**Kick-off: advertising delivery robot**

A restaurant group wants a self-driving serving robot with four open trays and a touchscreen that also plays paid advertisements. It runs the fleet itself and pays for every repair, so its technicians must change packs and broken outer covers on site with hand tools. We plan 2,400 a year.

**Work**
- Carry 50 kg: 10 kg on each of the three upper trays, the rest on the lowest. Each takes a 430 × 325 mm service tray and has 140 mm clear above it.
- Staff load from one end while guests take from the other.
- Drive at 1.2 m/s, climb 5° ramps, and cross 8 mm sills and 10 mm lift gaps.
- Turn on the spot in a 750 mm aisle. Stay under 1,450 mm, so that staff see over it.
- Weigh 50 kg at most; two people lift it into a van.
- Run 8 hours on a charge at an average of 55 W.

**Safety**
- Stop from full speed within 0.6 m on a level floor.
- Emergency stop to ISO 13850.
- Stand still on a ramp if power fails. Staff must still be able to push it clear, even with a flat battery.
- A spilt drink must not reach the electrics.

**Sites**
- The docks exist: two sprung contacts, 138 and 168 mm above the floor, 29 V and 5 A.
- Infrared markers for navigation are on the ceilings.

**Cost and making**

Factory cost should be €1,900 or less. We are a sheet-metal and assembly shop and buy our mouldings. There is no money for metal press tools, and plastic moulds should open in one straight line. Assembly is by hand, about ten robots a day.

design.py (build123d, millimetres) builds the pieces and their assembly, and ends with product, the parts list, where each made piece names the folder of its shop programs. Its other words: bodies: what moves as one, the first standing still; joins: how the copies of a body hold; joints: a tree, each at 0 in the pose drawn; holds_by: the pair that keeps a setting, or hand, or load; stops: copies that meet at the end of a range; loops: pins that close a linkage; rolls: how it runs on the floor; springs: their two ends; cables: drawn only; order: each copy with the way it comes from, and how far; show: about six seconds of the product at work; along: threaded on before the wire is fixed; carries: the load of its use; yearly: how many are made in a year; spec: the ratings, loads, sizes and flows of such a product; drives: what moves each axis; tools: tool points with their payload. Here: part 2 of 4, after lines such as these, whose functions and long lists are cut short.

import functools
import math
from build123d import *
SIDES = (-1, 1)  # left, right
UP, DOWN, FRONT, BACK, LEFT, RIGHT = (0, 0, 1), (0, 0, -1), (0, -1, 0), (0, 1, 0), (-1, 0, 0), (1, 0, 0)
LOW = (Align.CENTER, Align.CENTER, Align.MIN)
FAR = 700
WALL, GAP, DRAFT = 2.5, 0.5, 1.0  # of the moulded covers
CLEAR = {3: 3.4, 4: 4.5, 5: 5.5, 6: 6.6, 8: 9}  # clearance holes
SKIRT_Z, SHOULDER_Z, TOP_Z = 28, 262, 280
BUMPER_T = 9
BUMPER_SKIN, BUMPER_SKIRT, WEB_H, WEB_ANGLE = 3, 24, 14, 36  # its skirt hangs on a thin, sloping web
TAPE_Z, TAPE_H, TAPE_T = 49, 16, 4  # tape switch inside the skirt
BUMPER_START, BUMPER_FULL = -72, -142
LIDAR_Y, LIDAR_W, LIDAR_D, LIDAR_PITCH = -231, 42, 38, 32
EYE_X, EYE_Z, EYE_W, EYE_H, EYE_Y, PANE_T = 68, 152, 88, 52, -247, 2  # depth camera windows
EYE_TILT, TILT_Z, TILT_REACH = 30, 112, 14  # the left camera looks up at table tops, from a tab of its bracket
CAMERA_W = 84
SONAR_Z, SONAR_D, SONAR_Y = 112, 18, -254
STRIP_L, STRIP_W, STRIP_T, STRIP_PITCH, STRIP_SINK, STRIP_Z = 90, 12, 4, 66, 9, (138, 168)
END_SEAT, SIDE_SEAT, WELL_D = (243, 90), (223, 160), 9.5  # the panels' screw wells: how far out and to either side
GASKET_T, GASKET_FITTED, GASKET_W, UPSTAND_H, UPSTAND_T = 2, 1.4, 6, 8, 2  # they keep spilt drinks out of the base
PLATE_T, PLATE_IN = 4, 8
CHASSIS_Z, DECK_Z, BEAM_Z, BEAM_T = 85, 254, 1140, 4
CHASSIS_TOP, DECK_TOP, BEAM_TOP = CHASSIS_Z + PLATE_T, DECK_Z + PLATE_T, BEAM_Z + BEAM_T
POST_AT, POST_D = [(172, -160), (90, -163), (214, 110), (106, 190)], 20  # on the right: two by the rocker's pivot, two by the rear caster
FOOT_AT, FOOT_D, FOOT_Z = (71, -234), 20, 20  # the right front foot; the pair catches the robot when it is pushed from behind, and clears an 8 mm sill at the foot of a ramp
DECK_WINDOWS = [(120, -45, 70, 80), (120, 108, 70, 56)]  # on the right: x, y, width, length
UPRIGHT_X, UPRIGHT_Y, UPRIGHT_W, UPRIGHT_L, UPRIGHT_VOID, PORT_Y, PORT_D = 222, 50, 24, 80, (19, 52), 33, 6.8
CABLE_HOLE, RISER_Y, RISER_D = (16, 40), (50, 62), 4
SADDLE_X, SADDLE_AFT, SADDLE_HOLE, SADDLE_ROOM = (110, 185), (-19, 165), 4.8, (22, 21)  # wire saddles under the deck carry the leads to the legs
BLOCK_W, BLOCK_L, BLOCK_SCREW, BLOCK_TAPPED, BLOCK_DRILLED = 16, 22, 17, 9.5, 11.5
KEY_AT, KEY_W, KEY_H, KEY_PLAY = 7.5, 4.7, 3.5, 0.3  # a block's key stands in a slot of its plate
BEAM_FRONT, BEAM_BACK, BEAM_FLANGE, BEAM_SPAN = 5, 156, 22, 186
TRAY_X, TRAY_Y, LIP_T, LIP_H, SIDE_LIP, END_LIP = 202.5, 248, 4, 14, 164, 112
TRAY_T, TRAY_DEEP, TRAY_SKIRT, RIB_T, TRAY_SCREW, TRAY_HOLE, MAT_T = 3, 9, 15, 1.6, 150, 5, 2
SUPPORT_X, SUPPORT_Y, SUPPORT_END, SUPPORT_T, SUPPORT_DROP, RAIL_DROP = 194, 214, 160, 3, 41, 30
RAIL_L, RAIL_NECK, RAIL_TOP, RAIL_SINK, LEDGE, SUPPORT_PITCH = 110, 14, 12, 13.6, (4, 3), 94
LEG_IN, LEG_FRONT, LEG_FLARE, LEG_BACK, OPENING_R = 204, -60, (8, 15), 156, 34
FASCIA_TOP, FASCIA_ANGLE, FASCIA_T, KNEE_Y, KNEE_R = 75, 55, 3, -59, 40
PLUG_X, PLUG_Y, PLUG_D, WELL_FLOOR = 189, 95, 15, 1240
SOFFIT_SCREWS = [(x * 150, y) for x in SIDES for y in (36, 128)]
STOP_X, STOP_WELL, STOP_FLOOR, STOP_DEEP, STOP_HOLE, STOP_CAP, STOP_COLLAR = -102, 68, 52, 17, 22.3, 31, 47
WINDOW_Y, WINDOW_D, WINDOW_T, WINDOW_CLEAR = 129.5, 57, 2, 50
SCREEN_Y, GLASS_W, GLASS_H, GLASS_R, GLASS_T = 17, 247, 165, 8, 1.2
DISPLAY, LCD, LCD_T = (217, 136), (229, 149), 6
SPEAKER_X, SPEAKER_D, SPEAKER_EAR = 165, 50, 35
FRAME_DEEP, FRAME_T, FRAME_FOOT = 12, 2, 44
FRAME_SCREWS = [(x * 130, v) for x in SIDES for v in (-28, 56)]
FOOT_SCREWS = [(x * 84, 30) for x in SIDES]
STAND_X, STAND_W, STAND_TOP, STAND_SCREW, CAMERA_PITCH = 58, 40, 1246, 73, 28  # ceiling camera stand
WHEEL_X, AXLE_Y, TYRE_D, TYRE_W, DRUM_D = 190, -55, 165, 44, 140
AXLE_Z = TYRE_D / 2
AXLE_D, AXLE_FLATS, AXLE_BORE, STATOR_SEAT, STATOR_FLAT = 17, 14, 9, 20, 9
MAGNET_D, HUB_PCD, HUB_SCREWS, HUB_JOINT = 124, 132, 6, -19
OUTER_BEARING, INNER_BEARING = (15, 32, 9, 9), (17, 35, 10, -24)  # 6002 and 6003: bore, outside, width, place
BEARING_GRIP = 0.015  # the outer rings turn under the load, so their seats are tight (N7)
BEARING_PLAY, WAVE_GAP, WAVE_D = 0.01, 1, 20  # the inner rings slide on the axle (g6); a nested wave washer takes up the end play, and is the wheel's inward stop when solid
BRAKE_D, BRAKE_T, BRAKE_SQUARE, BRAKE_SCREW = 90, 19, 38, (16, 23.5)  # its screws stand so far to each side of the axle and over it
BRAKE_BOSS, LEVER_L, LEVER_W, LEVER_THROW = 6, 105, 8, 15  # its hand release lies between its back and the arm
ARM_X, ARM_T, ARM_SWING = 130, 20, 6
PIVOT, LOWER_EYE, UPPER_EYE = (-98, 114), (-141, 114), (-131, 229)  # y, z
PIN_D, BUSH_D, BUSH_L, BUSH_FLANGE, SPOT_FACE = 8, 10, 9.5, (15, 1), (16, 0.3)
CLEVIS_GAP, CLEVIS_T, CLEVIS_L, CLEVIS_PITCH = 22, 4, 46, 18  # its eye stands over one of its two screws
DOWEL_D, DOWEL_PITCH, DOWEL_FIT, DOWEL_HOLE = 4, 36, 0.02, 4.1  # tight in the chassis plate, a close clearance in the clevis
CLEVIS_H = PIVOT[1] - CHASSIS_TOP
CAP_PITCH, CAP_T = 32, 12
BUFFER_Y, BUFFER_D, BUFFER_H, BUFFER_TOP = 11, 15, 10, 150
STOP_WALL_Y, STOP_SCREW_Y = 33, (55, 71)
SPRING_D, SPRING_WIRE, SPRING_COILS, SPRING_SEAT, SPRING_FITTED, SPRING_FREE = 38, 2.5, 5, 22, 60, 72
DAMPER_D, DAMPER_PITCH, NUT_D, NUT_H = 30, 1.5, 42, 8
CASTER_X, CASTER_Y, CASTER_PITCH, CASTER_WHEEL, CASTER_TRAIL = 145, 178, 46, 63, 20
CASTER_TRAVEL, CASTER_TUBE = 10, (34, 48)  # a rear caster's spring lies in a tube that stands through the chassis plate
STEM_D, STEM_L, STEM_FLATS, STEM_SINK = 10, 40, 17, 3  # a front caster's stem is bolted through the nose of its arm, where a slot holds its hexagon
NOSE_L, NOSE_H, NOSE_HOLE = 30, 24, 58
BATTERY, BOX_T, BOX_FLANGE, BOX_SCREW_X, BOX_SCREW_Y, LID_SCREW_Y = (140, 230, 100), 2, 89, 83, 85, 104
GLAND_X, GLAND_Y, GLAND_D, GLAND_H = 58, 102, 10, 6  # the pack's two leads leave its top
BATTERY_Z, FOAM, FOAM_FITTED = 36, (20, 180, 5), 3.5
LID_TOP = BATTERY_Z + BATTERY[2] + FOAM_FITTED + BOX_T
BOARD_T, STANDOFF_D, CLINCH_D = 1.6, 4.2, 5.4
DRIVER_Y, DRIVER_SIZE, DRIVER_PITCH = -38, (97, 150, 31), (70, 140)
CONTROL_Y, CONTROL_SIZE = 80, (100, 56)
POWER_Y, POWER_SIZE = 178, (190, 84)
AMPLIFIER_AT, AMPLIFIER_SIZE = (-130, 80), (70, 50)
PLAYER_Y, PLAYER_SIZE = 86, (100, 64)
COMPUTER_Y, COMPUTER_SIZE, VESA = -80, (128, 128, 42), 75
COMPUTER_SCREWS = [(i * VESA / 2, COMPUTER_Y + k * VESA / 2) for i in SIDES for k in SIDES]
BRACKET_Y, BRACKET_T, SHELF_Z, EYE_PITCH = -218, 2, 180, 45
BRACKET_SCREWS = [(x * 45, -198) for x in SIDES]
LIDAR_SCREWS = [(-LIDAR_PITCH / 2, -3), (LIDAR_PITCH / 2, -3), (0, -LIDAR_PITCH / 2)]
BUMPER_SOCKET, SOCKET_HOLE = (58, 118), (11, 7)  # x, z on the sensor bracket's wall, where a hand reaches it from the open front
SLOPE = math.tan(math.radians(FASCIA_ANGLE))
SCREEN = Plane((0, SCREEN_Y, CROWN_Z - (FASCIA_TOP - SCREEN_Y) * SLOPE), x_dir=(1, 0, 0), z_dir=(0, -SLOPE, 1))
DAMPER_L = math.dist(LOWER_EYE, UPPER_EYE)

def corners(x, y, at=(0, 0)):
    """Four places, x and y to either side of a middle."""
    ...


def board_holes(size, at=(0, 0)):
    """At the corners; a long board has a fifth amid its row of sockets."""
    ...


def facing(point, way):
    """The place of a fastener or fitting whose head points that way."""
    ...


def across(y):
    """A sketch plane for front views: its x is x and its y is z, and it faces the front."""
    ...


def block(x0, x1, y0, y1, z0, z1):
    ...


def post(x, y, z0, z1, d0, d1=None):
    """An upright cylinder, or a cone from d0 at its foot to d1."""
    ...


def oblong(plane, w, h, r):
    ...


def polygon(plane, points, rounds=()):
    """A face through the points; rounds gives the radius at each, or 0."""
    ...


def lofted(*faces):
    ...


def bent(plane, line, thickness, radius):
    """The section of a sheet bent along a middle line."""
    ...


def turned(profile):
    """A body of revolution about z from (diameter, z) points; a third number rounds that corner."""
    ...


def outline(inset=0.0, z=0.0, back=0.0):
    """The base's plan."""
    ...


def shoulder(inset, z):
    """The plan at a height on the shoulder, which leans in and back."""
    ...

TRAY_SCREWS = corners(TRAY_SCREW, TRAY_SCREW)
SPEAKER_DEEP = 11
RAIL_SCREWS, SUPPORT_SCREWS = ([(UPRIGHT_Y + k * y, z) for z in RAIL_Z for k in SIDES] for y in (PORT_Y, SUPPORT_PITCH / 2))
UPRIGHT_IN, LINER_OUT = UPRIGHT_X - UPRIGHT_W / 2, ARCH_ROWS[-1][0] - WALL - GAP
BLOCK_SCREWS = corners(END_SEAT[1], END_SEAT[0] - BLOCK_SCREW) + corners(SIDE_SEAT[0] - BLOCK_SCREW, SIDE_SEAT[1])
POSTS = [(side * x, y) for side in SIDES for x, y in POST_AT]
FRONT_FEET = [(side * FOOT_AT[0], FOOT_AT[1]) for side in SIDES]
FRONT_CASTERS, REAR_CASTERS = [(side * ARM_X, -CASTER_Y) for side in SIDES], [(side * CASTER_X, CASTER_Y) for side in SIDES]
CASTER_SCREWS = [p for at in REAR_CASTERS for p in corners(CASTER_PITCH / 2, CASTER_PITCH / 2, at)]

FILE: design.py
PORTS = [(side * UPRIGHT_X, UPRIGHT_Y + k * PORT_Y) for side in SIDES for k in SIDES]
CABLE_WAYS = [(side * UPRIGHT_X, UPRIGHT_Y) for side in SIDES]
PIVOT_FOOT, HANGER_FOOT = PIVOT[0] - CLEVIS_PITCH / 2, UPPER_EYE[0] + CLEVIS_PITCH / 2
PIVOT_SCREWS, HANGER_SCREWS = (corners(ARM_X, CLEVIS_PITCH / 2, (0, y)) for y in (PIVOT_FOOT, HANGER_FOOT))
DOWELS = corners(ARM_X, DOWEL_PITCH / 2, (0, PIVOT_FOOT))
SADDLES = [(side * x, sum(RISER_Y) / 2) for side in SIDES for x in SADDLE_X]
STOP_SCREWS = [(side * ARM_X, y) for side in SIDES for y in STOP_SCREW_Y]
BUFFERS = [(side * ARM_X, BUFFER_Y) for side in SIDES]
BOX_SCREWS, LID_SCREWS = corners(BOX_SCREW_X, BOX_SCREW_Y), corners(BOX_SCREW_X, LID_SCREW_Y)
STAND_SCREWS = [(side * STAND_SCREW, WINDOW_Y) for side in SIDES]
HEAD_POSTS = [(side * PLUG_X, PLUG_Y) for side in SIDES]
CHASSIS_STUDS = board_holes(POWER_SIZE, (0, POWER_Y))
DRIVER_STUDS, CONTROL_STUDS = corners(DRIVER_PITCH[0] / 2, DRIVER_PITCH[1] / 2, (0, DRIVER_Y)), board_holes(CONTROL_SIZE, (0, CONTROL_Y))
BEAM_STUDS = board_holes(AMPLIFIER_SIZE, AMPLIFIER_AT) + board_holes(PLAYER_SIZE, (0, PLAYER_Y))
# Tapped holes by thread size; what carries a wheel is bolted through, with lock nuts
CHASSIS_TAPS = {4: BOX_SCREWS + LID_SCREWS + BRACKET_SCREWS}
DECK_TAPS = {4: TRAY_SCREWS}
BEAM_TAPS = {4: SOFFIT_SCREWS + STAND_SCREWS}


def holes(sizes):
    """Round holes in the open sketch, by diameter."""
    for d, places in sizes.items():
        with Locations(places):
            Circle(d / 2, mode=Mode.SUBTRACT)


def cable_holes():
    with Locations(CABLE_WAYS):
        SlotOverall(CABLE_HOLE[1], CABLE_HOLE[0], rotation=90, mode=Mode.SUBTRACT)


def key_slots():
    along, out = BLOCK_W + KEY_PLAY, KEY_W + KEY_PLAY
    with Locations(corners(END_SEAT[1], END_SEAT[0] - KEY_AT)):
        Rectangle(along, out, mode=Mode.SUBTRACT)
    with Locations(corners(SIDE_SEAT[0] - KEY_AT, SIDE_SEAT[1])):
        Rectangle(out, along, mode=Mode.SUBTRACT)


def wheel_well():
    """The right one: room for the tyre, the brake, the arm's axle block and the motor's lead; y counts from the axle."""
    lead_in, arm, brake, tyre, out = BOX_FLANGE + 2, ARM_X - ARM_T / 2 - 8, ARM_X + ARM_T / 2 + BRAKE_BOSS - 2, WHEEL_X - TYRE_W / 2 - 8, WHEEL_X + TYRE_W / 2 + 7
    clevis, disc, tread = PIVOT_FOOT + CLEVIS_L / 2 - AXLE_Y, BRAKE_D / 2 + 5, TYRE_D / 2 + 7
    points = [(lead_in, -12), (arm, clevis), (brake, clevis), (brake, -disc), (tyre, -disc), (tyre, -tread), (out, -tread), (out, tread), (tyre, tread), (tyre, disc), (arm, disc), (arm, -clevis), (lead_in, 12)]
    return polygon(Plane((0, AXLE_Y, 0)), points, [12, 12, 3, 4, 6, 14, 10, 10, 10, 10, 10, 12, 12])


def make_chassis_plate():
    well = wheel_well()
    with BuildPart() as plate:
        with BuildSketch():
            add(outline(PLATE_IN))
            RectangleRounded(BATTERY[0] + 4, BATTERY[1] + 14, 4, mode=Mode.SUBTRACT)
            add([well, well.mirror(Plane.YZ)], mode=Mode.SUBTRACT)
            key_slots()
            holes(CHASSIS_TAPS)
            holes({NOSE_HOLE: FRONT_CASTERS, CASTER_TUBE[0] + 1: REAR_CASTERS, DOWEL_D - DOWEL_FIT: DOWELS})
            holes({CLEAR[8]: POSTS + FRONT_FEET, CLEAR[6]: CASTER_SCREWS + PIVOT_SCREWS + STOP_SCREWS, CLEAR[4]: BLOCK_SCREWS + BUFFERS, STANDOFF_D: CHASSIS_STUDS})
        extrude(amount=PLATE_T)
    return plate.part


def make_deck():
    """It roofs the electrics: no window lies over them."""
    with BuildPart() as deck:
        with BuildSketch():
            add(outline(PLATE_IN))
            for x, y, w, l in DECK_WINDOWS:
                with Locations([(side * x, y) for side in SIDES]):
                    RectangleRounded(w, l, 15, mode=Mode.SUBTRACT)
            key_slots()
            cable_holes()
            holes(DECK_TAPS)
            holes({CLEAR[8]: POSTS + PORTS, CLEAR[6]: HANGER_SCREWS, CLEAR[4]: COMPUTER_SCREWS + BLOCK_SCREWS, SADDLE_HOLE: SADDLES + [SADDLE_AFT]})
        extrude(amount=PLATE_T)
    return deck.part


def block_section():
    """(y, z), with the key on the side that lies on the plate."""
    y, tip, z0, z1 = BLOCK_W / 2, BLOCK_W / 2 + KEY_H, -KEY_AT - KEY_W / 2, -KEY_AT + KEY_W / 2
    return [(-y, 0), (-y, z1), (LEAD_IN - tip, z1), (-tip, z1 - LEAD_IN), (-tip, z0 + LEAD_IN), (LEAD_IN - tip, z0), (-y, z0), (-y, -BLOCK_L), (y, -BLOCK_L), (y, 0)]


def make_panel_block():
    """A panel lies on its end, z = 0, and a plate on its side."""
    with BuildPart() as nut_block:
        extrude(polygon(Plane.YZ, block_section()), amount=BLOCK_W / 2, both=True)
        add(turned([(0, 0), (4, 0), (4, -BLOCK_TAPPED), (3.3, -BLOCK_TAPPED), (3.3, -BLOCK_DRILLED), (0, -BLOCK_DRILLED - 1)]), mode=Mode.SUBTRACT)
        add(facing((0, 0, -BLOCK_SCREW), BACK) * post(0, 0, -BLOCK_W, BLOCK_W, 4), mode=Mode.SUBTRACT)
    return nut_block.part


def pillar_sizes(thread):
    """Tap drill, depth of thread and depth of drilling in a pillar's end."""
    return {8: (6.8, 20, 25), 5: (4.2, 13, 17)}[thread]


def pillar(d, length, thread):
    core, tapped, drilled = pillar_sizes(thread)
    end = [(0, drilled + core * 0.3), (core, drilled), (core, tapped), (thread, tapped), (thread, 0), (d - 1, 0), (d, 0.5)]
    with BuildPart() as rod:
        add(turned(end + [(x, length - z) for x, z in end[::-1]]))
    return rod.part


POST_L, HEAD_POST_D, HEAD_POST_L = DECK_Z - CHASSIS_TOP, 12, WELL_FLOOR - WALL - BEAM_TOP
UPRIGHT_H, PORT_TAPPED = BEAM_Z - DECK_TOP, 22


def make_post():
    return pillar(POST_D, POST_L, 8)


def make_front_foot():
    """It hangs under the chassis plate, tapped at its top."""
    d, top = FOOT_D, CHASSIS_Z - FOOT_Z
    core, tapped, drilled = pillar_sizes(8)
    with BuildPart() as foot:
        add(turned([(0, 0), (d - 6, 0), (d, 3), (d, top - 0.5), (d - 1, top), (8, top), (8, top - tapped), (core, top - tapped), (core, top - drilled), (0, top - drilled - core * 0.3)]))
    return foot.part


def make_head_post():
    return pillar(HEAD_POST_D, HEAD_POST_L, 5)


def upright_section():
    with BuildSketch() as section:
        RectangleRounded(UPRIGHT_W, UPRIGHT_L, 2)
        RectangleRounded(*UPRIGHT_VOID, 5, mode=Mode.SUBTRACT)
        holes({PORT_D: [(0, k * PORT_Y) for k in SIDES]})
    return section.sketch


def make_upright():
    """The right one; turned half round it is the left. Its void is the cable way."""
    with BuildPart() as upright:
        extrude(upright_section(), amount=UPRIGHT_H)
        add([post(0, k * PORT_Y, z, z + PORT_TAPPED, 8) for k in SIDES for z in (0, UPRIGHT_H - PORT_TAPPED)], mode=Mode.SUBTRACT)
        add([facing((0, y - UPRIGHT_Y, z - DECK_TOP), (-1, 0, 0)) * post(0, 0, 0, UPRIGHT_W, 6) for y, z in RAIL_SCREWS], mode=Mode.SUBTRACT)
    return upright.part


def make_crossbeam():
    t, end = BEAM_T, UPRIGHT_X + UPRIGHT_W / 2 - 1
    front, back = BEAM_FRONT + 2 * t, BEAM_BACK - 2 * t
    wing = [(BEAM_SPAN, front), (BEAM_SPAN + 6, front - 5), (end, front - 5), (end, UPRIGHT_Y + UPRIGHT_L / 2 + 4), (BEAM_SPAN + 10, back), (BEAM_SPAN, back)]
    with BuildPart() as beam:
        channel = [(BEAM_FRONT + t / 2, t - BEAM_FLANGE), (BEAM_FRONT + t / 2, t / 2), (BEAM_BACK - t / 2, t / 2), (BEAM_BACK - t / 2, t - BEAM_FLANGE)]
        extrude(bent(Plane.YZ, channel, t, t), amount=BEAM_SPAN, both=True)
        for side in SIDES:
            extrude(polygon(Plane.XY, [(side * x, y) for x, y in wing], [0, 0, 4, 10, 10, 0]), amount=t)
        with BuildSketch() as plan:
            Rectangle(FAR, FAR)
            cable_holes()
            with Locations((0, PLAYER_Y), (-AMPLIFIER_AT[0], AMPLIFIER_AT[1])):
                RectangleRounded(70, 56, 8, mode=Mode.SUBTRACT)
            holes(BEAM_TAPS)
            holes({CLEAR[8]: PORTS, CLEAR[5]: HEAD_POSTS, STANDOFF_D: BEAM_STUDS})
            with Locations(FOOT_SCREWS):  # the fascia is set to the arch here
                SlotOverall(CLEAR[4] + 3, CLEAR[4], rotation=90, mode=Mode.SUBTRACT)
        extrude(amount=FAR, both=True, mode=Mode.INTERSECT)
    return beam.part


def pan(section, side, half, deep, long):
    """A strip of the tray support with a round-cornered flange down at each end."""
    t = SUPPORT_T
    with BuildPart() as strip:
        extrude(bent(section, [(t / 2 - half, -deep), (t / 2 - half, -t / 2), (half - t / 2, -t / 2), (half - t / 2, -deep)], t, t), amount=long, both=True)
        extrude(polygon(side, [(-long, 0), (long, 0), (long, -deep), (-long, -deep)], [0, 0, 10, 10]), amount=half, both=True, mode=Mode.INTERSECT)
    return strip.part


def make_tray_support():
    """A shallow pan; z = 0 is its top, on which the tray's ribs lie. Its sides are bent a degree past square, so it drops in between the rails, and its screws draw them up."""
    t, x, y = SUPPORT_T, SUPPORT_X - 4 * SUPPORT_T, SUPPORT_Y - 4 * SUPPORT_T
    quarter = [(x, SIDE_LIP), (SUPPORT_END, y)]
    half = quarter + [(-u, v) for u, v in quarter[::-1]]
    with BuildPart() as support:
        add(pan(Plane.XZ, Plane.YZ, SUPPORT_X, SUPPORT_DROP - TRAY_DEEP, SIDE_LIP))
        add(pan(Plane.YZ, Plane.XZ, SUPPORT_Y, 20, SUPPORT_END))
        extrude(polygon(Plane.XY, half + [(-u, -v) for u, v in half]), amount=-t)
        with BuildSketch():
            with Locations((0, UPRIGHT_Y)):
                RectangleRounded(2 * x - 24, 150, 15)
            with Locations((0, -90)):
                RectangleRounded(2 * x - 24, 84, 15)
            with Locations(TRAY_SCREWS):
                Circle(CLINCH_D / 2)
        extrude(amount=-t, mode=Mode.SUBTRACT)
        with BuildSketch(Plane.YZ):
            with Locations([(UPRIGHT_Y + k * SUPPORT_PITCH / 2, TRAY_DEEP - RAIL_DROP) for k in SIDES]):
                Circle(CLEAR[6] / 2)
        extrude(amount=SUPPORT_X, both=True, mode=Mode.SUBTRACT)
    return support.part


RAIL_T, NECK_L = UPRIGHT_IN - SUPPORT_X, UPRIGHT_IN - LEG_IN


def rail_section():
    """(x, z) from the upright's face: a neck through the liner, a collar that holds the liner, a lead-in, and a ledge for the support."""
    neck, ledge = RAIL_NECK / 2, RAIL_DROP - SUPPORT_DROP
    return [(0, -neck), (0, neck), (-NECK_L, neck), (-NECK_L, RAIL_TOP), (1.5 - RAIL_T, RAIL_TOP), (-RAIL_T, RAIL_TOP - 4), (-RAIL_T, ledge),
            (-RAIL_T - LEDGE[0], ledge), (-RAIL_T - LEDGE[0], ledge - LEDGE[1]), (-NECK_L, ledge - LEDGE[1]), (-NECK_L, -neck)]


def make_tray_rail():
    """The right one; turned half round it is the left."""
    with BuildPart() as rail:
        extrude(polygon(Plane.XZ, rail_section()), amount=RAIL_L / 2, both=True)
        with Locations([facing((-RAIL_T, k * PORT_Y, 0), LEFT) for k in SIDES]):
            CounterSinkHole(CLEAR[6] / 2, RAIL_SINK / 2, counter_sink_angle=90)
        with Locations([facing((-RAIL_T, k * SUPPORT_PITCH / 2, 0), LEFT) for k in SIDES]):
            Hole(3)
    return rail.part


def hat(half, height, foot, t):
    """A top-hat section that stands on z = 0: half its width over the walls, its height, and half its width over the feet."""
    x, z = half - t / 2, height - t / 2
    return bent(Plane.XZ, [(-foot, t / 2), (-x, t / 2), (-x, z), (x, z), (x, t / 2), (foot, t / 2)], t, t)


BOX_HALF, BOX_LONG = BATTERY[0] / 2 + 1 + BOX_T, BATTERY[1] / 2 - BOX_T
BOX_DEEP, LID_H = CHASSIS_Z - BATTERY_Z + BOX_T, LID_TOP - CHASSIS_TOP


def make_battery_box():
    """Drawn feet down; it hangs under the chassis plate, and comes out with the pack."""
    t, y, z = BOX_T, BATTERY[1] / 2 + 1.5 + BOX_T / 2, BOX_DEEP - BOX_T / 2
    with BuildPart() as box:
        extrude(hat(BOX_HALF, BOX_DEEP, BOX_FLANGE, t), amount=BOX_LONG, both=True)
        extrude(bent(Plane.YZ, [(-y, z - 20), (-y, z), (y, z), (y, z - 20)], t, t), amount=30, both=True)
        add([post(x, y, 0, t, CLEAR[4]) for x, y in BOX_SCREWS + LID_SCREWS], mode=Mode.SUBTRACT)  # its own screws, and the tips of the lid's
    return box.part


def make_battery_lid():
    with BuildPart() as lid:
        extrude(hat(BOX_HALF, LID_H, BOX_FLANGE, BOX_T), amount=BOX_LONG + 2, both=True)
        add([post(x, y, 0, BOX_T, CLEAR[4]) for x, y in LID_SCREWS + BOX_SCREWS], mode=Mode.SUBTRACT)
        add([post(x, y, 0, LID_H, STANDOFF_D) for x, y in DRIVER_STUDS + CONTROL_STUDS], mode=Mode.SUBTRACT)
        with BuildSketch(Plane.XY.offset(LID_H)):  # open notches for the pack's leads
            with Locations([(side * GLAND_X, GLAND_Y + 15) for side in SIDES]):
                SlotCenterToCenter(30, GLAND_D + 2, rotation=90)
        extrude(amount=-BOX_T, mode=Mode.SUBTRACT)
    return lid.part


TILT_WAY = Vector(0, math.sin(math.radians(EYE_TILT)), math.cos(math.radians(EYE_TILT)))
TILT_FOOT, TILT_LOOK = Vector(-EYE_X, BRACKET_Y + BRACKET_T / 2, TILT_Z), Vector(0, -TILT_WAY.Z, TILT_WAY.Y)
EYE_SEATS = [Plane(TILT_FOOT + TILT_WAY * TILT_REACH + TILT_LOOK * BRACKET_T / 2, x_dir=RIGHT, z_dir=TILT_LOOK), Plane((EYE_X, BRACKET_Y, EYE_Z), x_dir=RIGHT, z_dir=FRONT)]


def make_sensor_bracket():
    """A foot, a wall for the level depth camera, a leaning tab for the one that looks up, and a shelf for the scanner."""
    t, y, top = BRACKET_T, BRACKET_Y + BRACKET_T / 2, SHELF_Z - CHASSIS_TOP
    half, waist, knee = EYE_X + EYE_PITCH / 2 + 7, LIDAR_W / 2 + 1, TILT_Z - CHASSIS_TOP
    tip = (y + (TILT_REACH + 8) * TILT_WAY.Y, knee + (TILT_REACH + 8) * TILT_WAY.Z)
    with BuildPart() as bracket:
        extrude(bent(Plane.YZ, [(y + 32, t / 2), (y, t / 2), (y, top - 2 * t)], t, t), amount=half, both=True)
        add(block(-half, -waist, y - t, y + t, knee - 4, top), mode=Mode.SUBTRACT)
        extrude(bent(Plane.YZ.offset(-half), [(y, knee - 6), (y, knee), tip], t, t), amount=half - waist - 1.5 * t, dir=RIGHT)
        extrude(bent(Plane.YZ, [(y, top - 10), (y, top - t / 2), (LIDAR_Y - LIDAR_W / 2, top - t / 2)], t, t), amount=waist, both=True)
        add([post(x, y, 0, t, CLEAR[4]) for x, y in BRACKET_SCREWS], mode=Mode.SUBTRACT)
        add([post(x, LIDAR_Y + y, top - t, top, CLEAR[3]) for x, y in LIDAR_SCREWS], mode=Mode.SUBTRACT)
        for seat in EYE_SEATS:
            with BuildSketch(Pos(0, 0, -CHASSIS_TOP) * seat.location):
                with Locations([(side * EYE_PITCH / 2, 0) for side in SIDES]):
                    Circle(CLEAR[3] / 2)
                with Locations((0, 4)):
                    RectangleRounded(22, 20, 5)
            extrude(amount=-t, mode=Mode.SUBTRACT)
        with BuildSketch(across(y)):
            with Locations((0, SONAR_Z - CHASSIS_TOP + 4)):
                RectangleRounded(22, 18, 5)
            with Locations((BUMPER_SOCKET[0], BUMPER_SOCKET[1] - CHASSIS_TOP)):
                Rectangle(*SOCKET_HOLE)
        extrude(amount=t, both=True, mode=Mode.SUBTRACT)
    return bracket.part


def make_screen_frame():
    """It carries the fascia and backs the screen; its foot stands on the crossbeam."""
    t, deep = FRAME_T, FRAME_DEEP + FRAME_T / 2
    top = SCREEN.from_local_coords((0, FRAME_SCREWS[-1][1] + 9, -deep))
    heel = (top.Y - (top.Z - BEAM_TOP - t / 2) / SLOPE, BEAM_TOP + t / 2)
    half, waist = FRAME_SCREWS[-1][0] + 8, FOOT_SCREWS[-1][0] + 14
    with BuildPart() as frame:
        extrude(bent(Plane.YZ, [(top.Y, top.Z), heel, (FRAME_FOOT, heel[1])], t, t), amount=waist, both=True)
        with BuildSketch(SCREEN.offset(-FRAME_DEEP)):
            with Locations((0, (FRAME_SCREWS[0][1] + FRAME_SCREWS[-1][1]) / 2)):
                RectangleRounded(2 * half, FRAME_SCREWS[-1][1] - FRAME_SCREWS[0][1] + 18, 5)
        extrude(amount=-t)
        with BuildSketch(SCREEN.offset(-FRAME_DEEP)):
            with Locations(FRAME_SCREWS):
                Circle(2)
            with Locations((0, 14)):
                RectangleRounded(150, 50, 8)
        extrude(amount=-t, mode=Mode.SUBTRACT)
        add([post(x, y, BEAM_TOP, BEAM_TOP + t, CLINCH_D) for x, y in FOOT_SCREWS], mode=Mode.SUBTRACT)
    return frame.part


CAMERA_SCREWS = [(side * CAMERA_PITCH / 2, 0) for side in SIDES]


def make_camera_stand():
    with BuildPart() as stand:
        extrude(hat(STAND_X, STAND_TOP - BEAM_TOP, STAND_SCREW + 9, BRACKET_T), amount=STAND_W / 2, both=True)
        add([post(x, 0, 0, BRACKET_T, CLEAR[4]) for x, y in STAND_SCREWS], mode=Mode.SUBTRACT)
        add([post(x, y, 0, STAND_TOP, CLEAR[3]) for x, y in CAMERA_SCREWS], mode=Mode.SUBTRACT)
    return stand.part


def make_charging_strip():
    with BuildPart() as strip:
        with BuildSketch():
            SlotOverall(STRIP_L, STRIP_W)
        extrude(amount=STRIP_T)
        with Locations([(side * STRIP_PITCH / 2, 0, STRIP_T) for side in SIDES]):
            CounterSinkHole(CLEAR[4] / 2, STRIP_SINK / 2, counter_sink_angle=90)
    return strip.part


def make_camera_pane():
    with BuildPart() as pane:
        with BuildSketch():
            RectangleRounded(EYE_W - 0.4, EYE_H - 0.4, 7.8)
        extrude(amount=PANE_T)
    return pane.part


def board(size):
    with BuildPart() as bare:
        with BuildSketch():
            Rectangle(*size)
            holes({3.2: board_holes(size)})
        extrude(amount=BOARD_T)
    return bare.part


def make_power_board():
    return board(POWER_SIZE)


def make_control_board():
    return board(CONTROL_SIZE)


def make_amplifier_board():
    return board(AMPLIFIER_SIZE)


# ---------------------------------------------------------------- Suspension
# Each arm is a rocker with a drive wheel behind its pivot and a front caster ahead, so the tyres take their share of the payload.
# The body stands on the two pivots and the rear casters. The springs stand ahead of the pivots, and so press it onto those casters.

SEAT_TOP, SEAT_FOOT, SEAT_W = AXLE_Z + AXLE_FLATS / 2, AXLE_Z - AXLE_FLATS / 2 + 0.4, AXLE_D + 0.1  # the cap draws up onto the axle's flat
CAP_TAPPED, CAP_DRILLED, LEAD_IN = 16, 20, 0.5
STEM_HOLE, STEM_SLOT, NOSE_TOP = STEM_D + 0.5, STEM_FLATS + 0.2, CHASSIS_Z + NOSE_H
BRAKE_SCREWS = [(AXLE_Y + k * BRAKE_SCREW[0], AXLE_Z + BRAKE_SCREW[1]) for k in SIDES]  # y, z


def swung(y, z, angle):
    """A point of the arm that reaches (y, z) when the arm has swung by that angle."""
    p = (Vector(y, z) - Vector(PIVOT)).rotate(Axis.Z, -angle)
    return (PIVOT[0] + p.X, PIVOT[1] + p.Y)


def arm_profile():
    """Nose for the front caster, damper eye, pivot eye, axle block and a tail that lies flat on each buffer."""
    z, eye, tip = PIVOT[1], 11, BUFFER_Y + BUFFER_D / 2 + 4
    low, high = CHASSIS_TOP + BUFFER_H, BUFFER_TOP - BUFFER_H
    front, back = -CASTER_Y - NOSE_L / 2, -CASTER_Y + NOSE_L / 2
    fore, aft = AXLE_Y - CAP_PITCH / 2 - 8, AXLE_Y + CAP_PITCH / 2 + 8
    nose = [(LOWER_EYE[0] - eye, z + eye), (back, NOSE_TOP), (front, NOSE_TOP), (front, CHASSIS_Z - STEM_SINK), (back, CHASSIS_Z - STEM_SINK), (back, CHASSIS_Z + 5), (back + 12, z - eye)]
    points = [(fore, z - eye), (fore, SEAT_FOOT), (aft, SEAT_FOOT), (aft, z - 16), swung(BUFFER_Y - 22, low, -ARM_SWING),
              swung(tip, low, -ARM_SWING), swung(tip, high, ARM_SWING), swung(BUFFER_Y - 22, high, ARM_SWING), (AXLE_Y, z + eye)]
    return polygon(Plane.YZ, nose + points, [10, 4, 3, 0, 0, 8, 10, 5, 0, 0, 10, 15, 3, 3, 20, 20])


def make_swing_arm():
    spot, sunk = SPOT_FACE
    with BuildPart() as arm:
        extrude(arm_profile(), amount=ARM_T / 2, both=True)
        add([facing((k * ARM_T / 2, *PIVOT), (k, 0, 0)) * post(0, 0, -sunk, 0, spot) for k in SIDES], mode=Mode.SUBTRACT)  # for the bushes' flanges
        with BuildSketch(Plane.YZ):
            with Locations(PIVOT, LOWER_EYE):
                Circle(BUSH_D / 2)
            add(polygon(Plane((AXLE_Y, 0, 0)), [(-SEAT_W / 2, 0), (SEAT_W / 2, 0), (SEAT_W / 2, SEAT_TOP), (-SEAT_W / 2, SEAT_TOP)], [0, 0, 2, 2]))
            with Locations((-CASTER_Y, CHASSIS_Z - STEM_SINK)):
                Rectangle(STEM_SLOT, 2 * STEM_SINK)
        extrude(amount=ARM_T, both=True, mode=Mode.SUBTRACT)
        chamfer([edge for edge in arm.edges().filter_by(GeomType.CIRCLE) if edge.is_closed and edge.radius < spot / 2 - 1], LEAD_IN)
        screw_hole = turned([(0, 0), (6, 0), (6, CAP_TAPPED), (5, CAP_TAPPED), (5, CAP_DRILLED), (0, CAP_DRILLED + 0.9)])
        add([Pos(0, AXLE_Y + k * CAP_PITCH / 2, SEAT_FOOT) * screw_hole for k in SIDES], mode=Mode.SUBTRACT)
        add(post(0, -CASTER_Y, CHASSIS_Z, NOSE_TOP, STEM_HOLE), mode=Mode.SUBTRACT)
        with BuildSketch(Plane.YZ):
            with Locations(BRAKE_SCREWS):
                Circle(CLEAR[4] / 2)
        extrude(amount=ARM_T, both=True, mode=Mode.SUBTRACT)
    return arm.part


def make_axle_cap():
    with BuildPart() as cap:
        with BuildSketch():
            RectangleRounded(ARM_T, CAP_PITCH + 20, 4)
            holes({CLEAR[6]: [(0, k * CAP_PITCH / 2) for k in SIDES]})
        extrude(amount=CAP_T)
    return cap.part


def make_clevis():
    """It holds an arm's pivot on the chassis plate, where two dowels set the wheel straight, or a damper's head under the deck."""
    t, x, top = CLEVIS_T, (CLEVIS_GAP + CLEVIS_T) / 2, CLEVIS_H + 10
    with BuildPart() as clevis:
        extrude(bent(Plane.XZ, [(-x, top), (-x, t / 2), (x, t / 2), (x, top)], t, t), amount=CLEVIS_L / 2, both=True)
        with BuildSketch(Plane.YZ):
            add(polygon(Plane.XY, [(-CLEVIS_L / 2, 0), (CLEVIS_L / 2, 0), (CLEVIS_L / 2, top), (-CLEVIS_L / 2, top)], [0, 0, 10, 10]))
            holes({PIN_D: [(CLEVIS_PITCH / 2, CLEVIS_H)]})
        extrude(amount=CLEVIS_GAP, both=True, mode=Mode.INTERSECT)
        add([post(0, k * CLEVIS_PITCH / 2, 0, t, CLEAR[6]) for k in SIDES], mode=Mode.SUBTRACT)
        add([post(0, k * DOWEL_PITCH / 2, 0, t, DOWEL_HOLE) for k in SIDES], mode=Mode.SUBTRACT)
    return clevis.part

def make_stop_bracket():
    t, top = CLEVIS_T, BUFFER_TOP - CHASSIS_TOP
    with BuildPart() as bracket:
        line = [(STOP_SCREW_Y[1] + 9, t / 2), (STOP_WALL_Y, t / 2), (STOP_WALL_Y, top + t / 2), (BUFFER_Y - 10, top + t / 2)]
        extrude(bent(Plane.YZ, line, t, t), amount=18, both=True)
        add([post(0, y, 0, t, CLEAR[6]) for y in STOP_SCREW_Y] + [post(0, BUFFER_Y, top, top + t, CLEAR[4])], mode=Mode.SUBTRACT)
    return bracket.part


def make_spring():
    with BuildPart() as spring:
        Cylinder(SPRING_D / 2, SPRING_FITTED, align=LOW)
        Cylinder(SPRING_D / 2 - SPRING_WIRE, SPRING_FITTED, align=LOW, mode=Mode.SUBTRACT)
    return spring.part


def make_preload_nut():
    """Knurled, M30 x 1.5; a second one locks it."""
    with BuildPart() as nut:
        add(turned([(DAMPER_D, 0), (NUT_D, 0), (NUT_D, NUT_H - 0.5), (NUT_D - 1, NUT_H), (DAMPER_D, NUT_H)]))
    return nut.part


# ---------------------------------------------------------------- Hub motor
# Its pieces lie along z, which points away from the robot; z = 0 is the tyre's middle.

AXLE_END, AXLE_TIP, AXLE_COLLAR, LEAD_HOLE = ARM_X - ARM_T / 2 - WHEEL_X - 1, 17.5, 23, (7, -9)
FLATS_TO, STATOR_Z, BORE_END = ARM_X + ARM_T / 2 - WHEEL_X, (-4, OUTER_BEARING[3] - WAVE_GAP), LEAD_HOLE[1] + 4
DRUM_FACE, DRUM_FLOOR, DRUM_LIP, MAGNET_Z = 25, 20, 146, (-12, 14)
COVER_FACE, COVER_NOSE, SPIGOT_END, COVER_BOSS, SEAL_GROOVE = -24, -31, -13, 46, (121.6, -17, 2)
SQUARE_TO, ENCODER_SEAT, ENCODER_D, ENCODER_Z = COVER_FACE - 1, 45, 54, HUB_JOINT + 1  # the nose's square drives the brake's disc; the encoder ring has a machined seat and shoulder
READER_PEGS = [(-24, k * 4) for k in SIDES]
COVER_D, SPIGOT_D = DRUM_D - 0.4, MAGNET_D - 0.06
HUB_TAPPED, HUB_DRILLED = 9, 12
HUB_HOLES = [(HUB_PCD / 2 * math.cos(2 * math.pi * k / HUB_SCREWS), HUB_PCD / 2 * math.sin(2 * math.pi * k / HUB_SCREWS)) for k in range(HUB_SCREWS)]


def axle_profile():
    """From the outer tip to the clamped end."""
    small, large, shoulder = OUTER_BEARING[0] - BEARING_PLAY, AXLE_D - BEARING_PLAY, STATOR_Z[1]
    seat, collar = INNER_BEARING[3], INNER_BEARING[3] + INNER_BEARING[2]
    return [(small - 1, AXLE_TIP), (small, AXLE_TIP - 0.5), (small, shoulder), (STATOR_SEAT - 0.6, shoulder), (STATOR_SEAT + 0.03, shoulder - 1), (STATOR_SEAT + 0.03, STATOR_Z[0]),
            (AXLE_COLLAR, STATOR_Z[0]), (AXLE_COLLAR, collar), (large, collar), (large, seat), (AXLE_D - 0.1, seat - 1), (AXLE_D - 0.1, AXLE_END + 0.5), (AXLE_D - 1.1, AXLE_END)]


def make_axle():
    with BuildPart() as axle:
        add(turned([(0, AXLE_TIP), *axle_profile(), (AXLE_BORE, AXLE_END), (AXLE_BORE, BORE_END), (0, BORE_END + AXLE_BORE * 0.18)]))
        add([block(x, x + 5, -20, 20, AXLE_END, FLATS_TO) for x in (AXLE_FLATS / 2, -AXLE_FLATS / 2 - 5)], mode=Mode.SUBTRACT)
        add(block(STATOR_FLAT, 20, -20, 20, STATOR_Z[0], AXLE_TIP), mode=Mode.SUBTRACT)
        add(facing((0, 0, LEAD_HOLE[1]), (1, 0, 0)) * post(0, 0, 0, 20, LEAD_HOLE[0]), mode=Mode.SUBTRACT)
    return axle.part


def drum_web():
    """The drum's inside as cast, from the magnets' shoulder to the bearing's boss."""
    _, d, _, z = OUTER_BEARING
    return [(MAGNET_D - 5, MAGNET_Z[1]), (MAGNET_D - 5.6, DRUM_FLOOR, 3), (d + 13.2, DRUM_FLOOR, 3), (d + 12, z)]


def make_drum():
    _, d, width, z = OUTER_BEARING
    lip, seat = TYRE_W / 2, d - BEARING_GRIP
    with BuildPart() as drum:
        add(turned([(0, DRUM_FACE), (DRUM_LIP, DRUM_FACE), (DRUM_LIP, lip), (DRUM_D, lip), (DRUM_D, HUB_JOINT + 0.5), (DRUM_D - 1, HUB_JOINT), (MAGNET_D + 1, HUB_JOINT),
                    (MAGNET_D, HUB_JOINT + 1), (MAGNET_D, MAGNET_Z[1]), *drum_web(), (seat + 1, z), (seat, z + 0.5), (seat, z + width), (d - 5, z + width), (d - 5.4, DRUM_FLOOR, 1.6), (0, DRUM_FLOOR)]))
        screw_hole = turned([(0, 0), (4, 0), (4, HUB_TAPPED), (3.3, HUB_TAPPED), (3.3, HUB_DRILLED), (0, HUB_DRILLED + 1)])
        add([Pos(x, y, HUB_JOINT) * screw_hole for x, y in HUB_HOLES], mode=Mode.SUBTRACT)
    return drum.part


def cover_web():
    """The cover's inside as cast, from the spigot to the encoder ring's shoulder."""
    return [(MAGNET_D - 10, SPIGOT_END), (MAGNET_D - 12, HUB_JOINT, 3), (ENCODER_D + 4, HUB_JOINT), (ENCODER_D, ENCODER_Z)]


def make_hub_cover():
    _, d, width, z = INNER_BEARING
    (groove, start, wide), seat = SEAL_GROOVE, d - BEARING_GRIP
    with BuildPart() as cover:
        add(turned([(d - 5, COVER_NOSE), (COVER_BOSS - 1, COVER_NOSE), (COVER_BOSS, COVER_NOSE + 0.5), (COVER_BOSS, COVER_FACE), (COVER_D, COVER_FACE), (COVER_D, HUB_JOINT), (SPIGOT_D, HUB_JOINT), (SPIGOT_D, start),
                    (groove, start), (groove, start + wide), (SPIGOT_D, start + wide), (SPIGOT_D, SPIGOT_END - 0.5), (SPIGOT_D - 1, SPIGOT_END), *cover_web(),
                    (ENCODER_SEAT, ENCODER_Z), (ENCODER_SEAT, z + width - 0.5), (ENCODER_SEAT - 1, z + width), (seat + 1, z + width), (seat, z + width - 0.5), (seat, z), (d - 5, z)]))
        add([block(BRAKE_SQUARE / 2, COVER_BOSS, -20, 20, COVER_NOSE, SQUARE_TO).rotate(Axis.Z, 90 * k) for k in range(4)], mode=Mode.SUBTRACT)
        add([post(x, y, COVER_FACE, HUB_JOINT, CLEAR[4]) for x, y in HUB_HOLES], mode=Mode.SUBTRACT)
    return cover.part


def make_tyre():
    half, bore, r = TYRE_W / 2, DRUM_D / 2, TYRE_D / 2
    with BuildPart() as tyre:
        revolve(polygon(Plane.XZ, [(bore, -half), (r - 1, -half), (r, -4), (r, 4), (r - 1, half), (bore, half)], [0, 5, 0, 0, 5, 0]), Axis.Z)
        add([block(r - 3, r + 1, -1.5, 1.5, *span).rotate(Axis.Z, 15 * k + turn) for span, turn in (((6, half), 0), ((-half, -6), 7.5)) for k in range(24)], mode=Mode.SUBTRACT)
    return tyre.part


# ---------------------------------------------------------------- Bought parts, to their catalogue sizes

def hexagon(flats, z0, z1):
    with BuildPart() as prism:
        with BuildSketch(Plane.XY.offset(z0)):
            RegularPolygon(flats / 2, 6, major_radius=False)
        extrude(amount=z1 - z0)
    return prism.part


def ring(bore, d, z0, z1):
    return turned([(bore, z0), (d, z0), (d, z1), (bore, z1)])


def shank(d, length):
    return [(0, -length), (d * 0.8, -length), (d, d * 0.1 - length), (d, 0)]


@functools.cache
def cap_screw(d, length):
    head, key = {3: (5.5, 2.5), 4: (7, 3), 5: (8.5, 4), 6: (10, 5), 8: (13, 6)}[d]
    return turned([*shank(d, length), (head, 0), (head, 0.9 * d), (0.9 * head, d), (0, d)]) - hexagon(key, 0.45 * d, d)


@functools.cache
def button_screw(d, length):
    head, key, high = 1.9 * d, {3: 2, 4: 2.5, 5: 3}[d], 0.55 * d
    return turned([*shank(d, length), (head, 0), (head, 0.15 * high), (0.9 * head, 0.4 * high), (0.45 * head, high), (0, high)]) - hexagon(key, 0.4 * high, high)


@functools.cache
def sunk_screw(d, length):
    return turned([*shank(d, length)[:3], (d, -0.62 * d), (2.24 * d, 0), (0, 0)]) - hexagon({4: 2.5, 6: 4}[d], -0.45 * d, 0)


def flanged_screw(length):
    """ISO 7380-2, M5."""
    return turned([*shank(5, length), (11.8, 0), (11.8, 1), (9, 1), (4.5, 2.75), (0, 2.75)]) - hexagon(3, 1.1, 2.75)


def dowel():
    d, length = DOWEL_D, PLATE_T + CLEVIS_T
    return turned([(0, 0), (d - 0.8, 0), (d, 0.4), (d, length - 0.4), (d - 0.8, length), (0, length)])


@functools.cache
def tapping_screw(length):
    body = turned([(0, -length), (0.7, -length), (3.5, 2.8 - length), (3.5, 0), (6.6, 0), (6.6, 1.7), (4.5, 2.9), (0, 2.9)])
    return body - [block(-1.8, 1.8, -0.4, 0.4, 1.3, 3), block(-0.4, 0.4, -1.8, 1.8, 1.3, 3)]


def nut(d, flats, height):
    return hexagon(flats, 0, height) - post(0, 0, 0, height, d)


def lock_nut(d):
    flats, height, top = {4: (7, 3.2, 5), 6: (10, 5.2, 7), 10: (16, 8.4, 11.4)}[d]
    return nut(d, flats, height) + turned([(d, height), (0.94 * flats, height), (0.8 * flats, top), (d, top)])


PIN_L = CLEVIS_GAP + 2 * CLEVIS_T


def shoulder_screw():
    """ISO 7379, 8 x 30 with an M6 end."""
    d = PIN_D - 0.03
    return turned([(0, -PIN_L - 11), (5, -PIN_L - 11), (6, -PIN_L - 10.5), (6, -PIN_L), (d - 0.6, -PIN_L), (d, 0.3 - PIN_L), (d, 0), (13, 0), (13, 5.5), (0, 5.5)]) - hexagon(4, 2.2, 5.5)


def flanged_bush():
    """Wrapped, ISO 3547, with its sizes as fitted."""
    bore, d, (flange, t) = PIN_D + 0.02, BUSH_D + 0.03, BUSH_FLANGE
    return turned([(bore, t - BUSH_L), (d - 0.6, t - BUSH_L), (d, t + 0.5 - BUSH_L), (d, 0), (flange, 0), (flange, t), (bore, t)])


def bearing_rings(sizes):
    bore, d, width, z = sizes
    split_at = bore + 0.32 * (d - bore)
    track = lambda play: ring(split_at - 2 - play, d - 1, width / 3 - play / 2, 2 * width / 3 + play / 2)
    return ring(bore, split_at, 0, width) - track(0.1), ring(split_at + 0.1, d, 0, width) + track(0)


def stator():
    """27 wound teeth on a pressed spider with a flat in its bore."""
    with BuildPart() as core:
        add(turned([(STATOR_SEAT, STATOR_Z[0]), (30, STATOR_Z[0]), (30, 0), (64, 0), (64, -11), (76, -11), (76, 13), (64, 13), (64, 4), (30, 4), (30, STATOR_Z[1]), (STATOR_SEAT, STATOR_Z[1])]))
        add(block(STATOR_FLAT + 0.05, 12, -6, 6, *STATOR_Z))
        tooth = block(37, 51.5, -3.9, 3.9, -14.5, 16.5) + block(51, 55.2, -5.2, 5.2, -11, 13)
        add([tooth.rotate(Axis.Z, 360 * k / 27) for k in range(27)])
        add([post(x, y, 0, 4, 3.05) for x, y in READER_PEGS], mode=Mode.SUBTRACT)
    return core.part


def magnet_ring():
    """30 magnets in an iron ring."""
    with BuildPart() as rotor:
        add(ring(MAGNET_D - 6, MAGNET_D - 0.06, *MAGNET_Z))
        add([block(56.1, 59.5, -5.3, 5.3, *MAGNET_Z).rotate(Axis.Z, 12 * k) for k in range(30)])
    return rotor.part


def encoder_reader():
    return block(-30, -16, -9, 9, -12.8, -11.2) + block(-28, -18, -6, 6, -11.2, 0) + [post(x, y, 0, 3, 3) for x, y in READER_PEGS]


def encoder_ring():
    return ring(ENCODER_SEAT + 0.04, ENCODER_D, ENCODER_Z, sum(INNER_BEARING[2:]))


BRAKE_BACK, BRAKE_FACE = FLATS_TO + BRAKE_BOSS, FLATS_TO + BRAKE_BOSS + BRAKE_T


def brake_body():
    """Magnet, springs, armature and counter plate. Its hub and two bosses lie on the arm, and its bore on the axle; two pins end the lever's throw."""
    z0, z1, bore, reach = BRAKE_BACK, BRAKE_FACE, COVER_BOSS + 2, BRAKE_D / 2 - 5
    body = turned([(AXLE_D + 0.1, FLATS_TO), (36, FLATS_TO), (36, FLATS_TO + 1), (30, FLATS_TO + 1), (30, z0), (BRAKE_D, z0), (BRAKE_D, z1), (bore, z1), (bore, z1 - 2), (BRAKE_D - 8, z1 - 2),
                   (BRAKE_D - 8, z1 - 5.4), (bore, z1 - 5.4), (bore, z1 - 8), (AXLE_D + 0.1, z1 - 8)])
    bosses = [post(BRAKE_SCREW[1], k * BRAKE_SCREW[0], FLATS_TO, z0, 9) for k in SIDES]
    pins = [post(reach, k * (LEVER_W / 2 + 2), FLATS_TO + 1, z0, 4).rotate(Axis.Z, angle) for k, angle in zip(SIDES, (0, LEVER_THROW))]
    return body + bosses + pins - bores(BRAKE_THREADS)


def brake_disc():
    z, half = BRAKE_FACE - 5.2, BRAKE_SQUARE / 2 + 0.1
    return post(0, 0, z, z + 3, BRAKE_D - 10) - (block(-half, half, -half, half, z, z + 3) & post(0, 0, z, z + 3, COVER_BOSS + 1))


def brake_lever():
    """It turns a ball ramp that lifts the armature, and latches there. Its knob stands over the tyre, behind the side panel."""
    z0, z1 = FLATS_TO + 1.1, BRAKE_BACK - 0.1
    return ring(30.2, 42, z0, z1) + block(18, LEVER_L, -LEVER_W / 2, LEVER_W / 2, z0, z1) + Pos(LEVER_L, 0) * turned([(0, z0), (14, z0), (14, z1 + 30, 4), (0, z1 + 30)])


def eye(width, d, z=0):
    return Pos(0, 0, z) * Rot(0, 90, 0) * Solid.make_cylinder(d / 2, width, Plane.XY.offset(-width / 2))


def damper_body():
    """From its upper eye down; the barrel is threaded for the preload nut."""
    barrel = turned([(0, -5), (11, -5), (11, -16), (DAMPER_D - 2, -16), (DAMPER_D, -17), (DAMPER_D, -62), (10.1, -62), (10.1, -22), (0, -22)])
    return barrel + eye(CLEVIS_GAP - 0.6, 14) - eye(PIN_L, PIN_D + 0.03)


def damper_rod():
    """From its fork up, with the spring's seat."""
    rod = turned([(0, SPRING_SEAT - 4), (NUT_D, SPRING_SEAT - 4), (NUT_D, SPRING_SEAT), (31, SPRING_SEAT), (30, SPRING_SEAT + 4), (10, SPRING_SEAT + 4), (10, DAMPER_L - 34), (0, DAMPER_L - 34)])
    fork = block(-PIN_L / 2, PIN_L / 2, -8, 8, 0, SPRING_SEAT - 4) + eye(PIN_L, 16) - block(-ARM_T / 2 - 0.4, ARM_T / 2 + 0.4, -9, 9, -9, SPRING_SEAT - 4)
    return rod + fork - eye(PIN_L + 2, PIN_D)


def buffer():
    return turned([*shank(4, 10), (BUFFER_D, 0), (BUFFER_D, BUFFER_H - 2), (BUFFER_D - 4, BUFFER_H), (0, BUFFER_H)])


CASTER_AXLE, CASTER_PLATE = CASTER_WHEEL / 2 - CHASSIS_Z, 2.5


CROWN_DROP = CASTER_PLATE + CASTER_TRAVEL - 8  # a rear fork's crown lies so much lower than a front one's


def kingpin():
    return turned([(0, -8), (12, -8), (12, -12.1), (19.6, -12.1), (19.6, -14.9), (0, -14.9)])


def caster_plate():
    (d, h), room = CASTER_TUBE, 8 + CASTER_TRAVEL
    plate = Solid.extrude(oblong(Plane.XY, 60, 60, 6), (0, 0, -CASTER_PLATE)) + turned([(0, 0), (d, 0), (d, h, 3), (0, h)])
    guide = turned([(0, -3), (20.1, -3), (20.1, 4), (26.1, 4), (26.1, room), (20.1, room), (20.1, h - 3), (0, h - 3)])
    return plate - guide - [post(x, y, -3, 0, CLEAR[6]) for x, y in corners(CASTER_PITCH / 2, CASTER_PITCH / 2)]


def caster_plunger():
    """The spring holds its collar on the tube's floor, so the body stands level until a wheel bears more than the preload."""
    foot, top = -8 - CROWN_DROP, CASTER_TUBE[1] - 4 - CASTER_TRAVEL
    return turned([(0, foot), (20, foot), (20, 4), (26, 4), (26, 8), (20, 8), (20, top), (0, top)]) + Pos(0, 0, -CROWN_DROP) * kingpin()


def caster_stem():
    return post(0, 0, -8, -4, 44) + kingpin() + hexagon(STEM_FLATS, -4, 0) + Rot(180, 0, 0) * turned([*shank(STEM_D, STEM_L), (0, 0)])


def caster_fork(drop=0.0):
    with BuildPart() as fork:
        leg = [(-17, -15 - drop), (17, -15 - drop), (CASTER_TRAIL + 10, CASTER_AXLE - 9), (CASTER_TRAIL - 12, CASTER_AXLE - 9)]
        extrude(polygon(Plane.YZ, leg, [0, 0, 7, 7]), amount=15.5, both=True)
        add(block(-13, 13, -30, 50, -80, -15), mode=Mode.SUBTRACT)
        add(Pos(0, 0, -drop) * turned([(12.1, -8.1), (47, -8.1), (47, -16), (20, -16), (20, -12), (12.1, -12)]))
        add(Pos(0, CASTER_TRAIL) * eye(34, 8, CASTER_AXLE))
    return fork.part


def caster_wheel():
    r = CASTER_WHEEL / 2
    section = [(4.05, -12.8), (9, -12.8), (9, -8), (22, -8), (22, -12), (r, -12), (r, 12), (22, 12), (22, 8), (9, 8), (9, 12.8), (4.05, 12.8)]
    return Solid.revolve(polygon(Plane.XZ, section, [0] * 5 + [5, 5]), 360, Axis.Z)


def case(w, l, h, r=3):
    return Solid.extrude(oblong(Plane.XY, w, l, r), (0, 0, h))


def socket(point, way, w=12, l=8, h=5):
    """A keyed socket that stands out of a case."""
    return facing(point, way) * (block(-w / 2, w / 2, -l / 2, l / 2, -0.5, h) + block(-1.5, 1.5, 0, l / 2 + 1, -0.5, h))


def tapped(d, depth, places, way=(0, 0, 1)):
    """The tapped holes of a bought unit; way points into it."""
    return [{"male": False, "d": d, "pitch": {3: 0.5, 4: 0.7}[d], "from": list(p), "to": [a + depth * b for a, b in zip(p, way)]} for p in places]


def bores(threads):
    return [facing(t["from"], Vector(t["to"]) - Vector(t["from"])) * post(0, 0, 0, math.dist(t["from"], t["to"]), t["d"]) for t in threads]


DRIVER_SOCKETS, MOTOR_SOCKET = {"power": (30, 48), "stop": (0, 48), "can": (-28, 48)}, 40
COMPUTER_REAR = {"control": -30, "power": 0, "camera": 24, "network": 46}
COMPUTER_FRONT = {"left": -45, "scanner": 0, "right": 45}
PLAYER_SOCKETS = {"amplifier": (-36, 0), "screen": (0, -22), "network": (38, -10), "button": (38, 10), "microphone": (20, -20), "left": (-24, 22), "right": (24, 22)}
COMPUTER_THREADS = tapped(4, 8, [(*p, COMPUTER_SIZE[2]) for p in corners(VESA / 2, VESA / 2)], (0, 0, -1))  # VESA 75
LIDAR_THREADS = tapped(3, 7, [(*p, 0) for p in LIDAR_SCREWS])
EYE_THREADS = tapped(3, 7, [(side * EYE_PITCH / 2, 0, 0) for side in SIDES])
BRAKE_THREADS = tapped(4, 7, [(BRAKE_SCREW[1], k * BRAKE_SCREW[0], FLATS_TO) for k in SIDES])
CAMERA_THREADS = tapped(3, 7, [(*p, 0) for p in CAMERA_SCREWS])


def battery():
    pack = Solid.extrude(oblong(Plane.XZ.offset(-BATTERY[1] / 2), BATTERY[0], BATTERY[2], 4), (0, -BATTERY[1], 0)).translate((0, 0, BATTERY[2] / 2))
    return pack.chamfer(2, None, pack.edges().filter_by(Axis.Y, reverse=True)) + [post(side * GLAND_X, GLAND_Y, BATTERY[2] - 1, BATTERY[2] + GLAND_H, GLAND_D) for side in SIDES]


def driver():
    w, l, h = DRIVER_SIZE
    unit = case(w, l, 2) + case(w, l - 24, h) + [socket((*p, h), (0, 0, 1), 16) for p in DRIVER_SOCKETS.values()] + [socket((side * w / 2, MOTOR_SOCKET, h / 2), (side, 0, 0), 10, 28) for side in SIDES]
    return unit - [post(x, y, 0, 2, CLEAR[3]) for x, y in corners(DRIVER_PITCH[0] / 2, DRIVER_PITCH[1] / 2)] - [block(x - 2, x + 2, -l, 30, h - 8, h) for x in range(-40, 41, 8)]


def computer():
    w, l, h = COMPUTER_SIZE
    unit = case(w, l, h, 8) + [socket((x, way * l / 2, h / 2), (0, way, 0), 9, 14, 3) for way, row in ((1, COMPUTER_REAR), (-1, COMPUTER_FRONT)) for x in row.values()]
    return unit - bores(COMPUTER_THREADS) - [block(x - 2, x + 2, -l, l, 0, 9) for x in range(-52, 53, 8)]


def player():
    """The display's computer: a board with a finned chip and its sockets."""
    parts = [block(-15, 15, -12, 16, 1, 10)] + [block(x - 5, x + 5, y - 4, y + 4, 1, 8) for x, y in PLAYER_SOCKETS.values()]
    return board(PLAYER_SIZE) + parts - [block(x - 1, x + 1, -12, 16, 4, 10) for x in range(-12, 13, 4)]


def lidar():
    return case(LIDAR_W, LIDAR_W, 20, 5) + turned([(0, 20), (LIDAR_D, 20), (LIDAR_D - 2, 46), (LIDAR_D - 6, 48), (0, 48)]) + socket((0, LIDAR_W / 2, 10), (0, 1, 0), 7, 12, 3) - bores(LIDAR_THREADS)


def depth_camera():
    return case(CAMERA_W, 24, 25, 8) - bores(EYE_THREADS) - [post(x, 0, 24, 25, 9) for x in (-28, -6, 28)]


def ceiling_camera():
    """A wide lens in a ring of infrared lamps."""
    lamps = [post(18 * math.cos(k * math.pi / 4), 18 * math.sin(k * math.pi / 4), 26, 31, 5) for k in range(8)]
    return case(38, 38, 14) + post(0, 0, 14, 34, 14) + post(0, 0, 24, 26, 46) + lamps - bores(CAMERA_THREADS)


def sonar():
    """Its lead is plugged into its back."""
    return turned([(0, -22), (SONAR_D, -22), (SONAR_D, 0), (SONAR_D + 4, 0), (SONAR_D + 3, 2), (0, 2)])


def tape_switch():
    """It runs round both front corners; a resistor at its far end tells a cut or unplugged lead from a free bumper."""
    out = BUMPER_SKIN - BUMPER_T
    return Solid.extrude(outline(out, TAPE_Z) - outline(out + TAPE_T, TAPE_Z), (0, 0, TAPE_H)) & block(-FAR, FAR, -FAR, BUMPER_FULL - 3, 0, TOP_Z)


def gasket():
    heights = (TOP_Z - 1 - GASKET_W, TOP_Z - 1)
    outside, inside = (lofted(*(shoulder(WALL + GASKET_FITTED - t, z) for z in heights)) for t in (GASKET_T, 0))
    return outside - inside


def rocker():
    wedge = Solid.extrude(polygon(Plane.XZ.offset(-5), [(-8.3, 2), (8.3, 2), (8.3, 5), (-8.3, 3)]), (0, -10, 0))
    return block(-10.5, 10.5, -7.5, 7.5, 0, 2) + block(-9.5, 9.5, -6.35, 6.35, -11, 0) + wedge + [block(x - 0.4, x + 0.4, -2.4, 2.4, -17, -11) for x in (-3.5, 3.5)]


def screen_glass():
    return Solid.extrude(oblong(Plane.XY, GLASS_W, GLASS_H, GLASS_R), (0, 0, -GLASS_T)) - block(-DISPLAY[0] / 2, DISPLAY[0] / 2, -DISPLAY[1] / 2, DISPLAY[1] / 2, -2, 0)


def display():
    back = -GLASS_T - LCD_T
    return (block(-DISPLAY[0] / 2, DISPLAY[0] / 2, -DISPLAY[1] / 2, DISPLAY[1] / 2, -GLASS_T, 0) + block(-LCD[0] / 2, LCD[0] / 2, -LCD[1] / 2, LCD[1] / 2, back, -GLASS_T)
            + block(-90, 90, -22, 50, -FRAME_DEEP, back))


def speaker():
    """z = 0 is its gasket, on the fascia's back."""
    ear = FASCIA_T - SPEAKER_DEEP
    basket = turned([(0, -5), (16, -5), (SPEAKER_D - 8, -1), (SPEAKER_D - 8, 0), (SPEAKER_D, 0), (SPEAKER_D, ear - 1.5), (30, -14), (30, -21), (0, -21)])
    ears = Solid.extrude(oblong(Plane.XY.offset(ear), 10, 2 * SPEAKER_EAR + 10, 4.5), (0, 0, -1.5))
    return basket + ears - [post(0, k * SPEAKER_EAR, -12, 0, 4) for k in SIDES]


def stop_body():
    """For a 22 mm panel hole; z = 0 is the panel's face."""
    return turned([(0, -32), (21, -32), (21, -14), (22, -14), (22, 7), (27, 7), (27, 9), (12.1, 9), (12.1, -6), (0, -6)]) + socket((0, 0, -32), DOWN, 12, 6, 7)


def stop_cap():
    with BuildPart() as cap:
        add(turned([(0, -2), (12, -2), (12, 13), (STOP_CAP, 13), (STOP_CAP, 20), (STOP_CAP - 5, 22), (0, 22.8)]))
        add([post(STOP_CAP / 2 + 0.2, 0, 13, 23, 1.4).rotate(Axis.Z, 10 * k) for k in range(36)], mode=Mode.SUBTRACT)
    return cap.part


def stop_collar():
    return turned([(22.1, 0), (STOP_COLLAR, 0), (STOP_COLLAR, 2), (STOP_COLLAR - 12, 7), (22.1, 7)])


def start_body():
    return turned([(0, -20), (15, -20), (15, -10), (16, -10), (16, 0), (19, 0), (19, 1.5), (8.1, 1.5), (8.1, -8), (0, -8)])
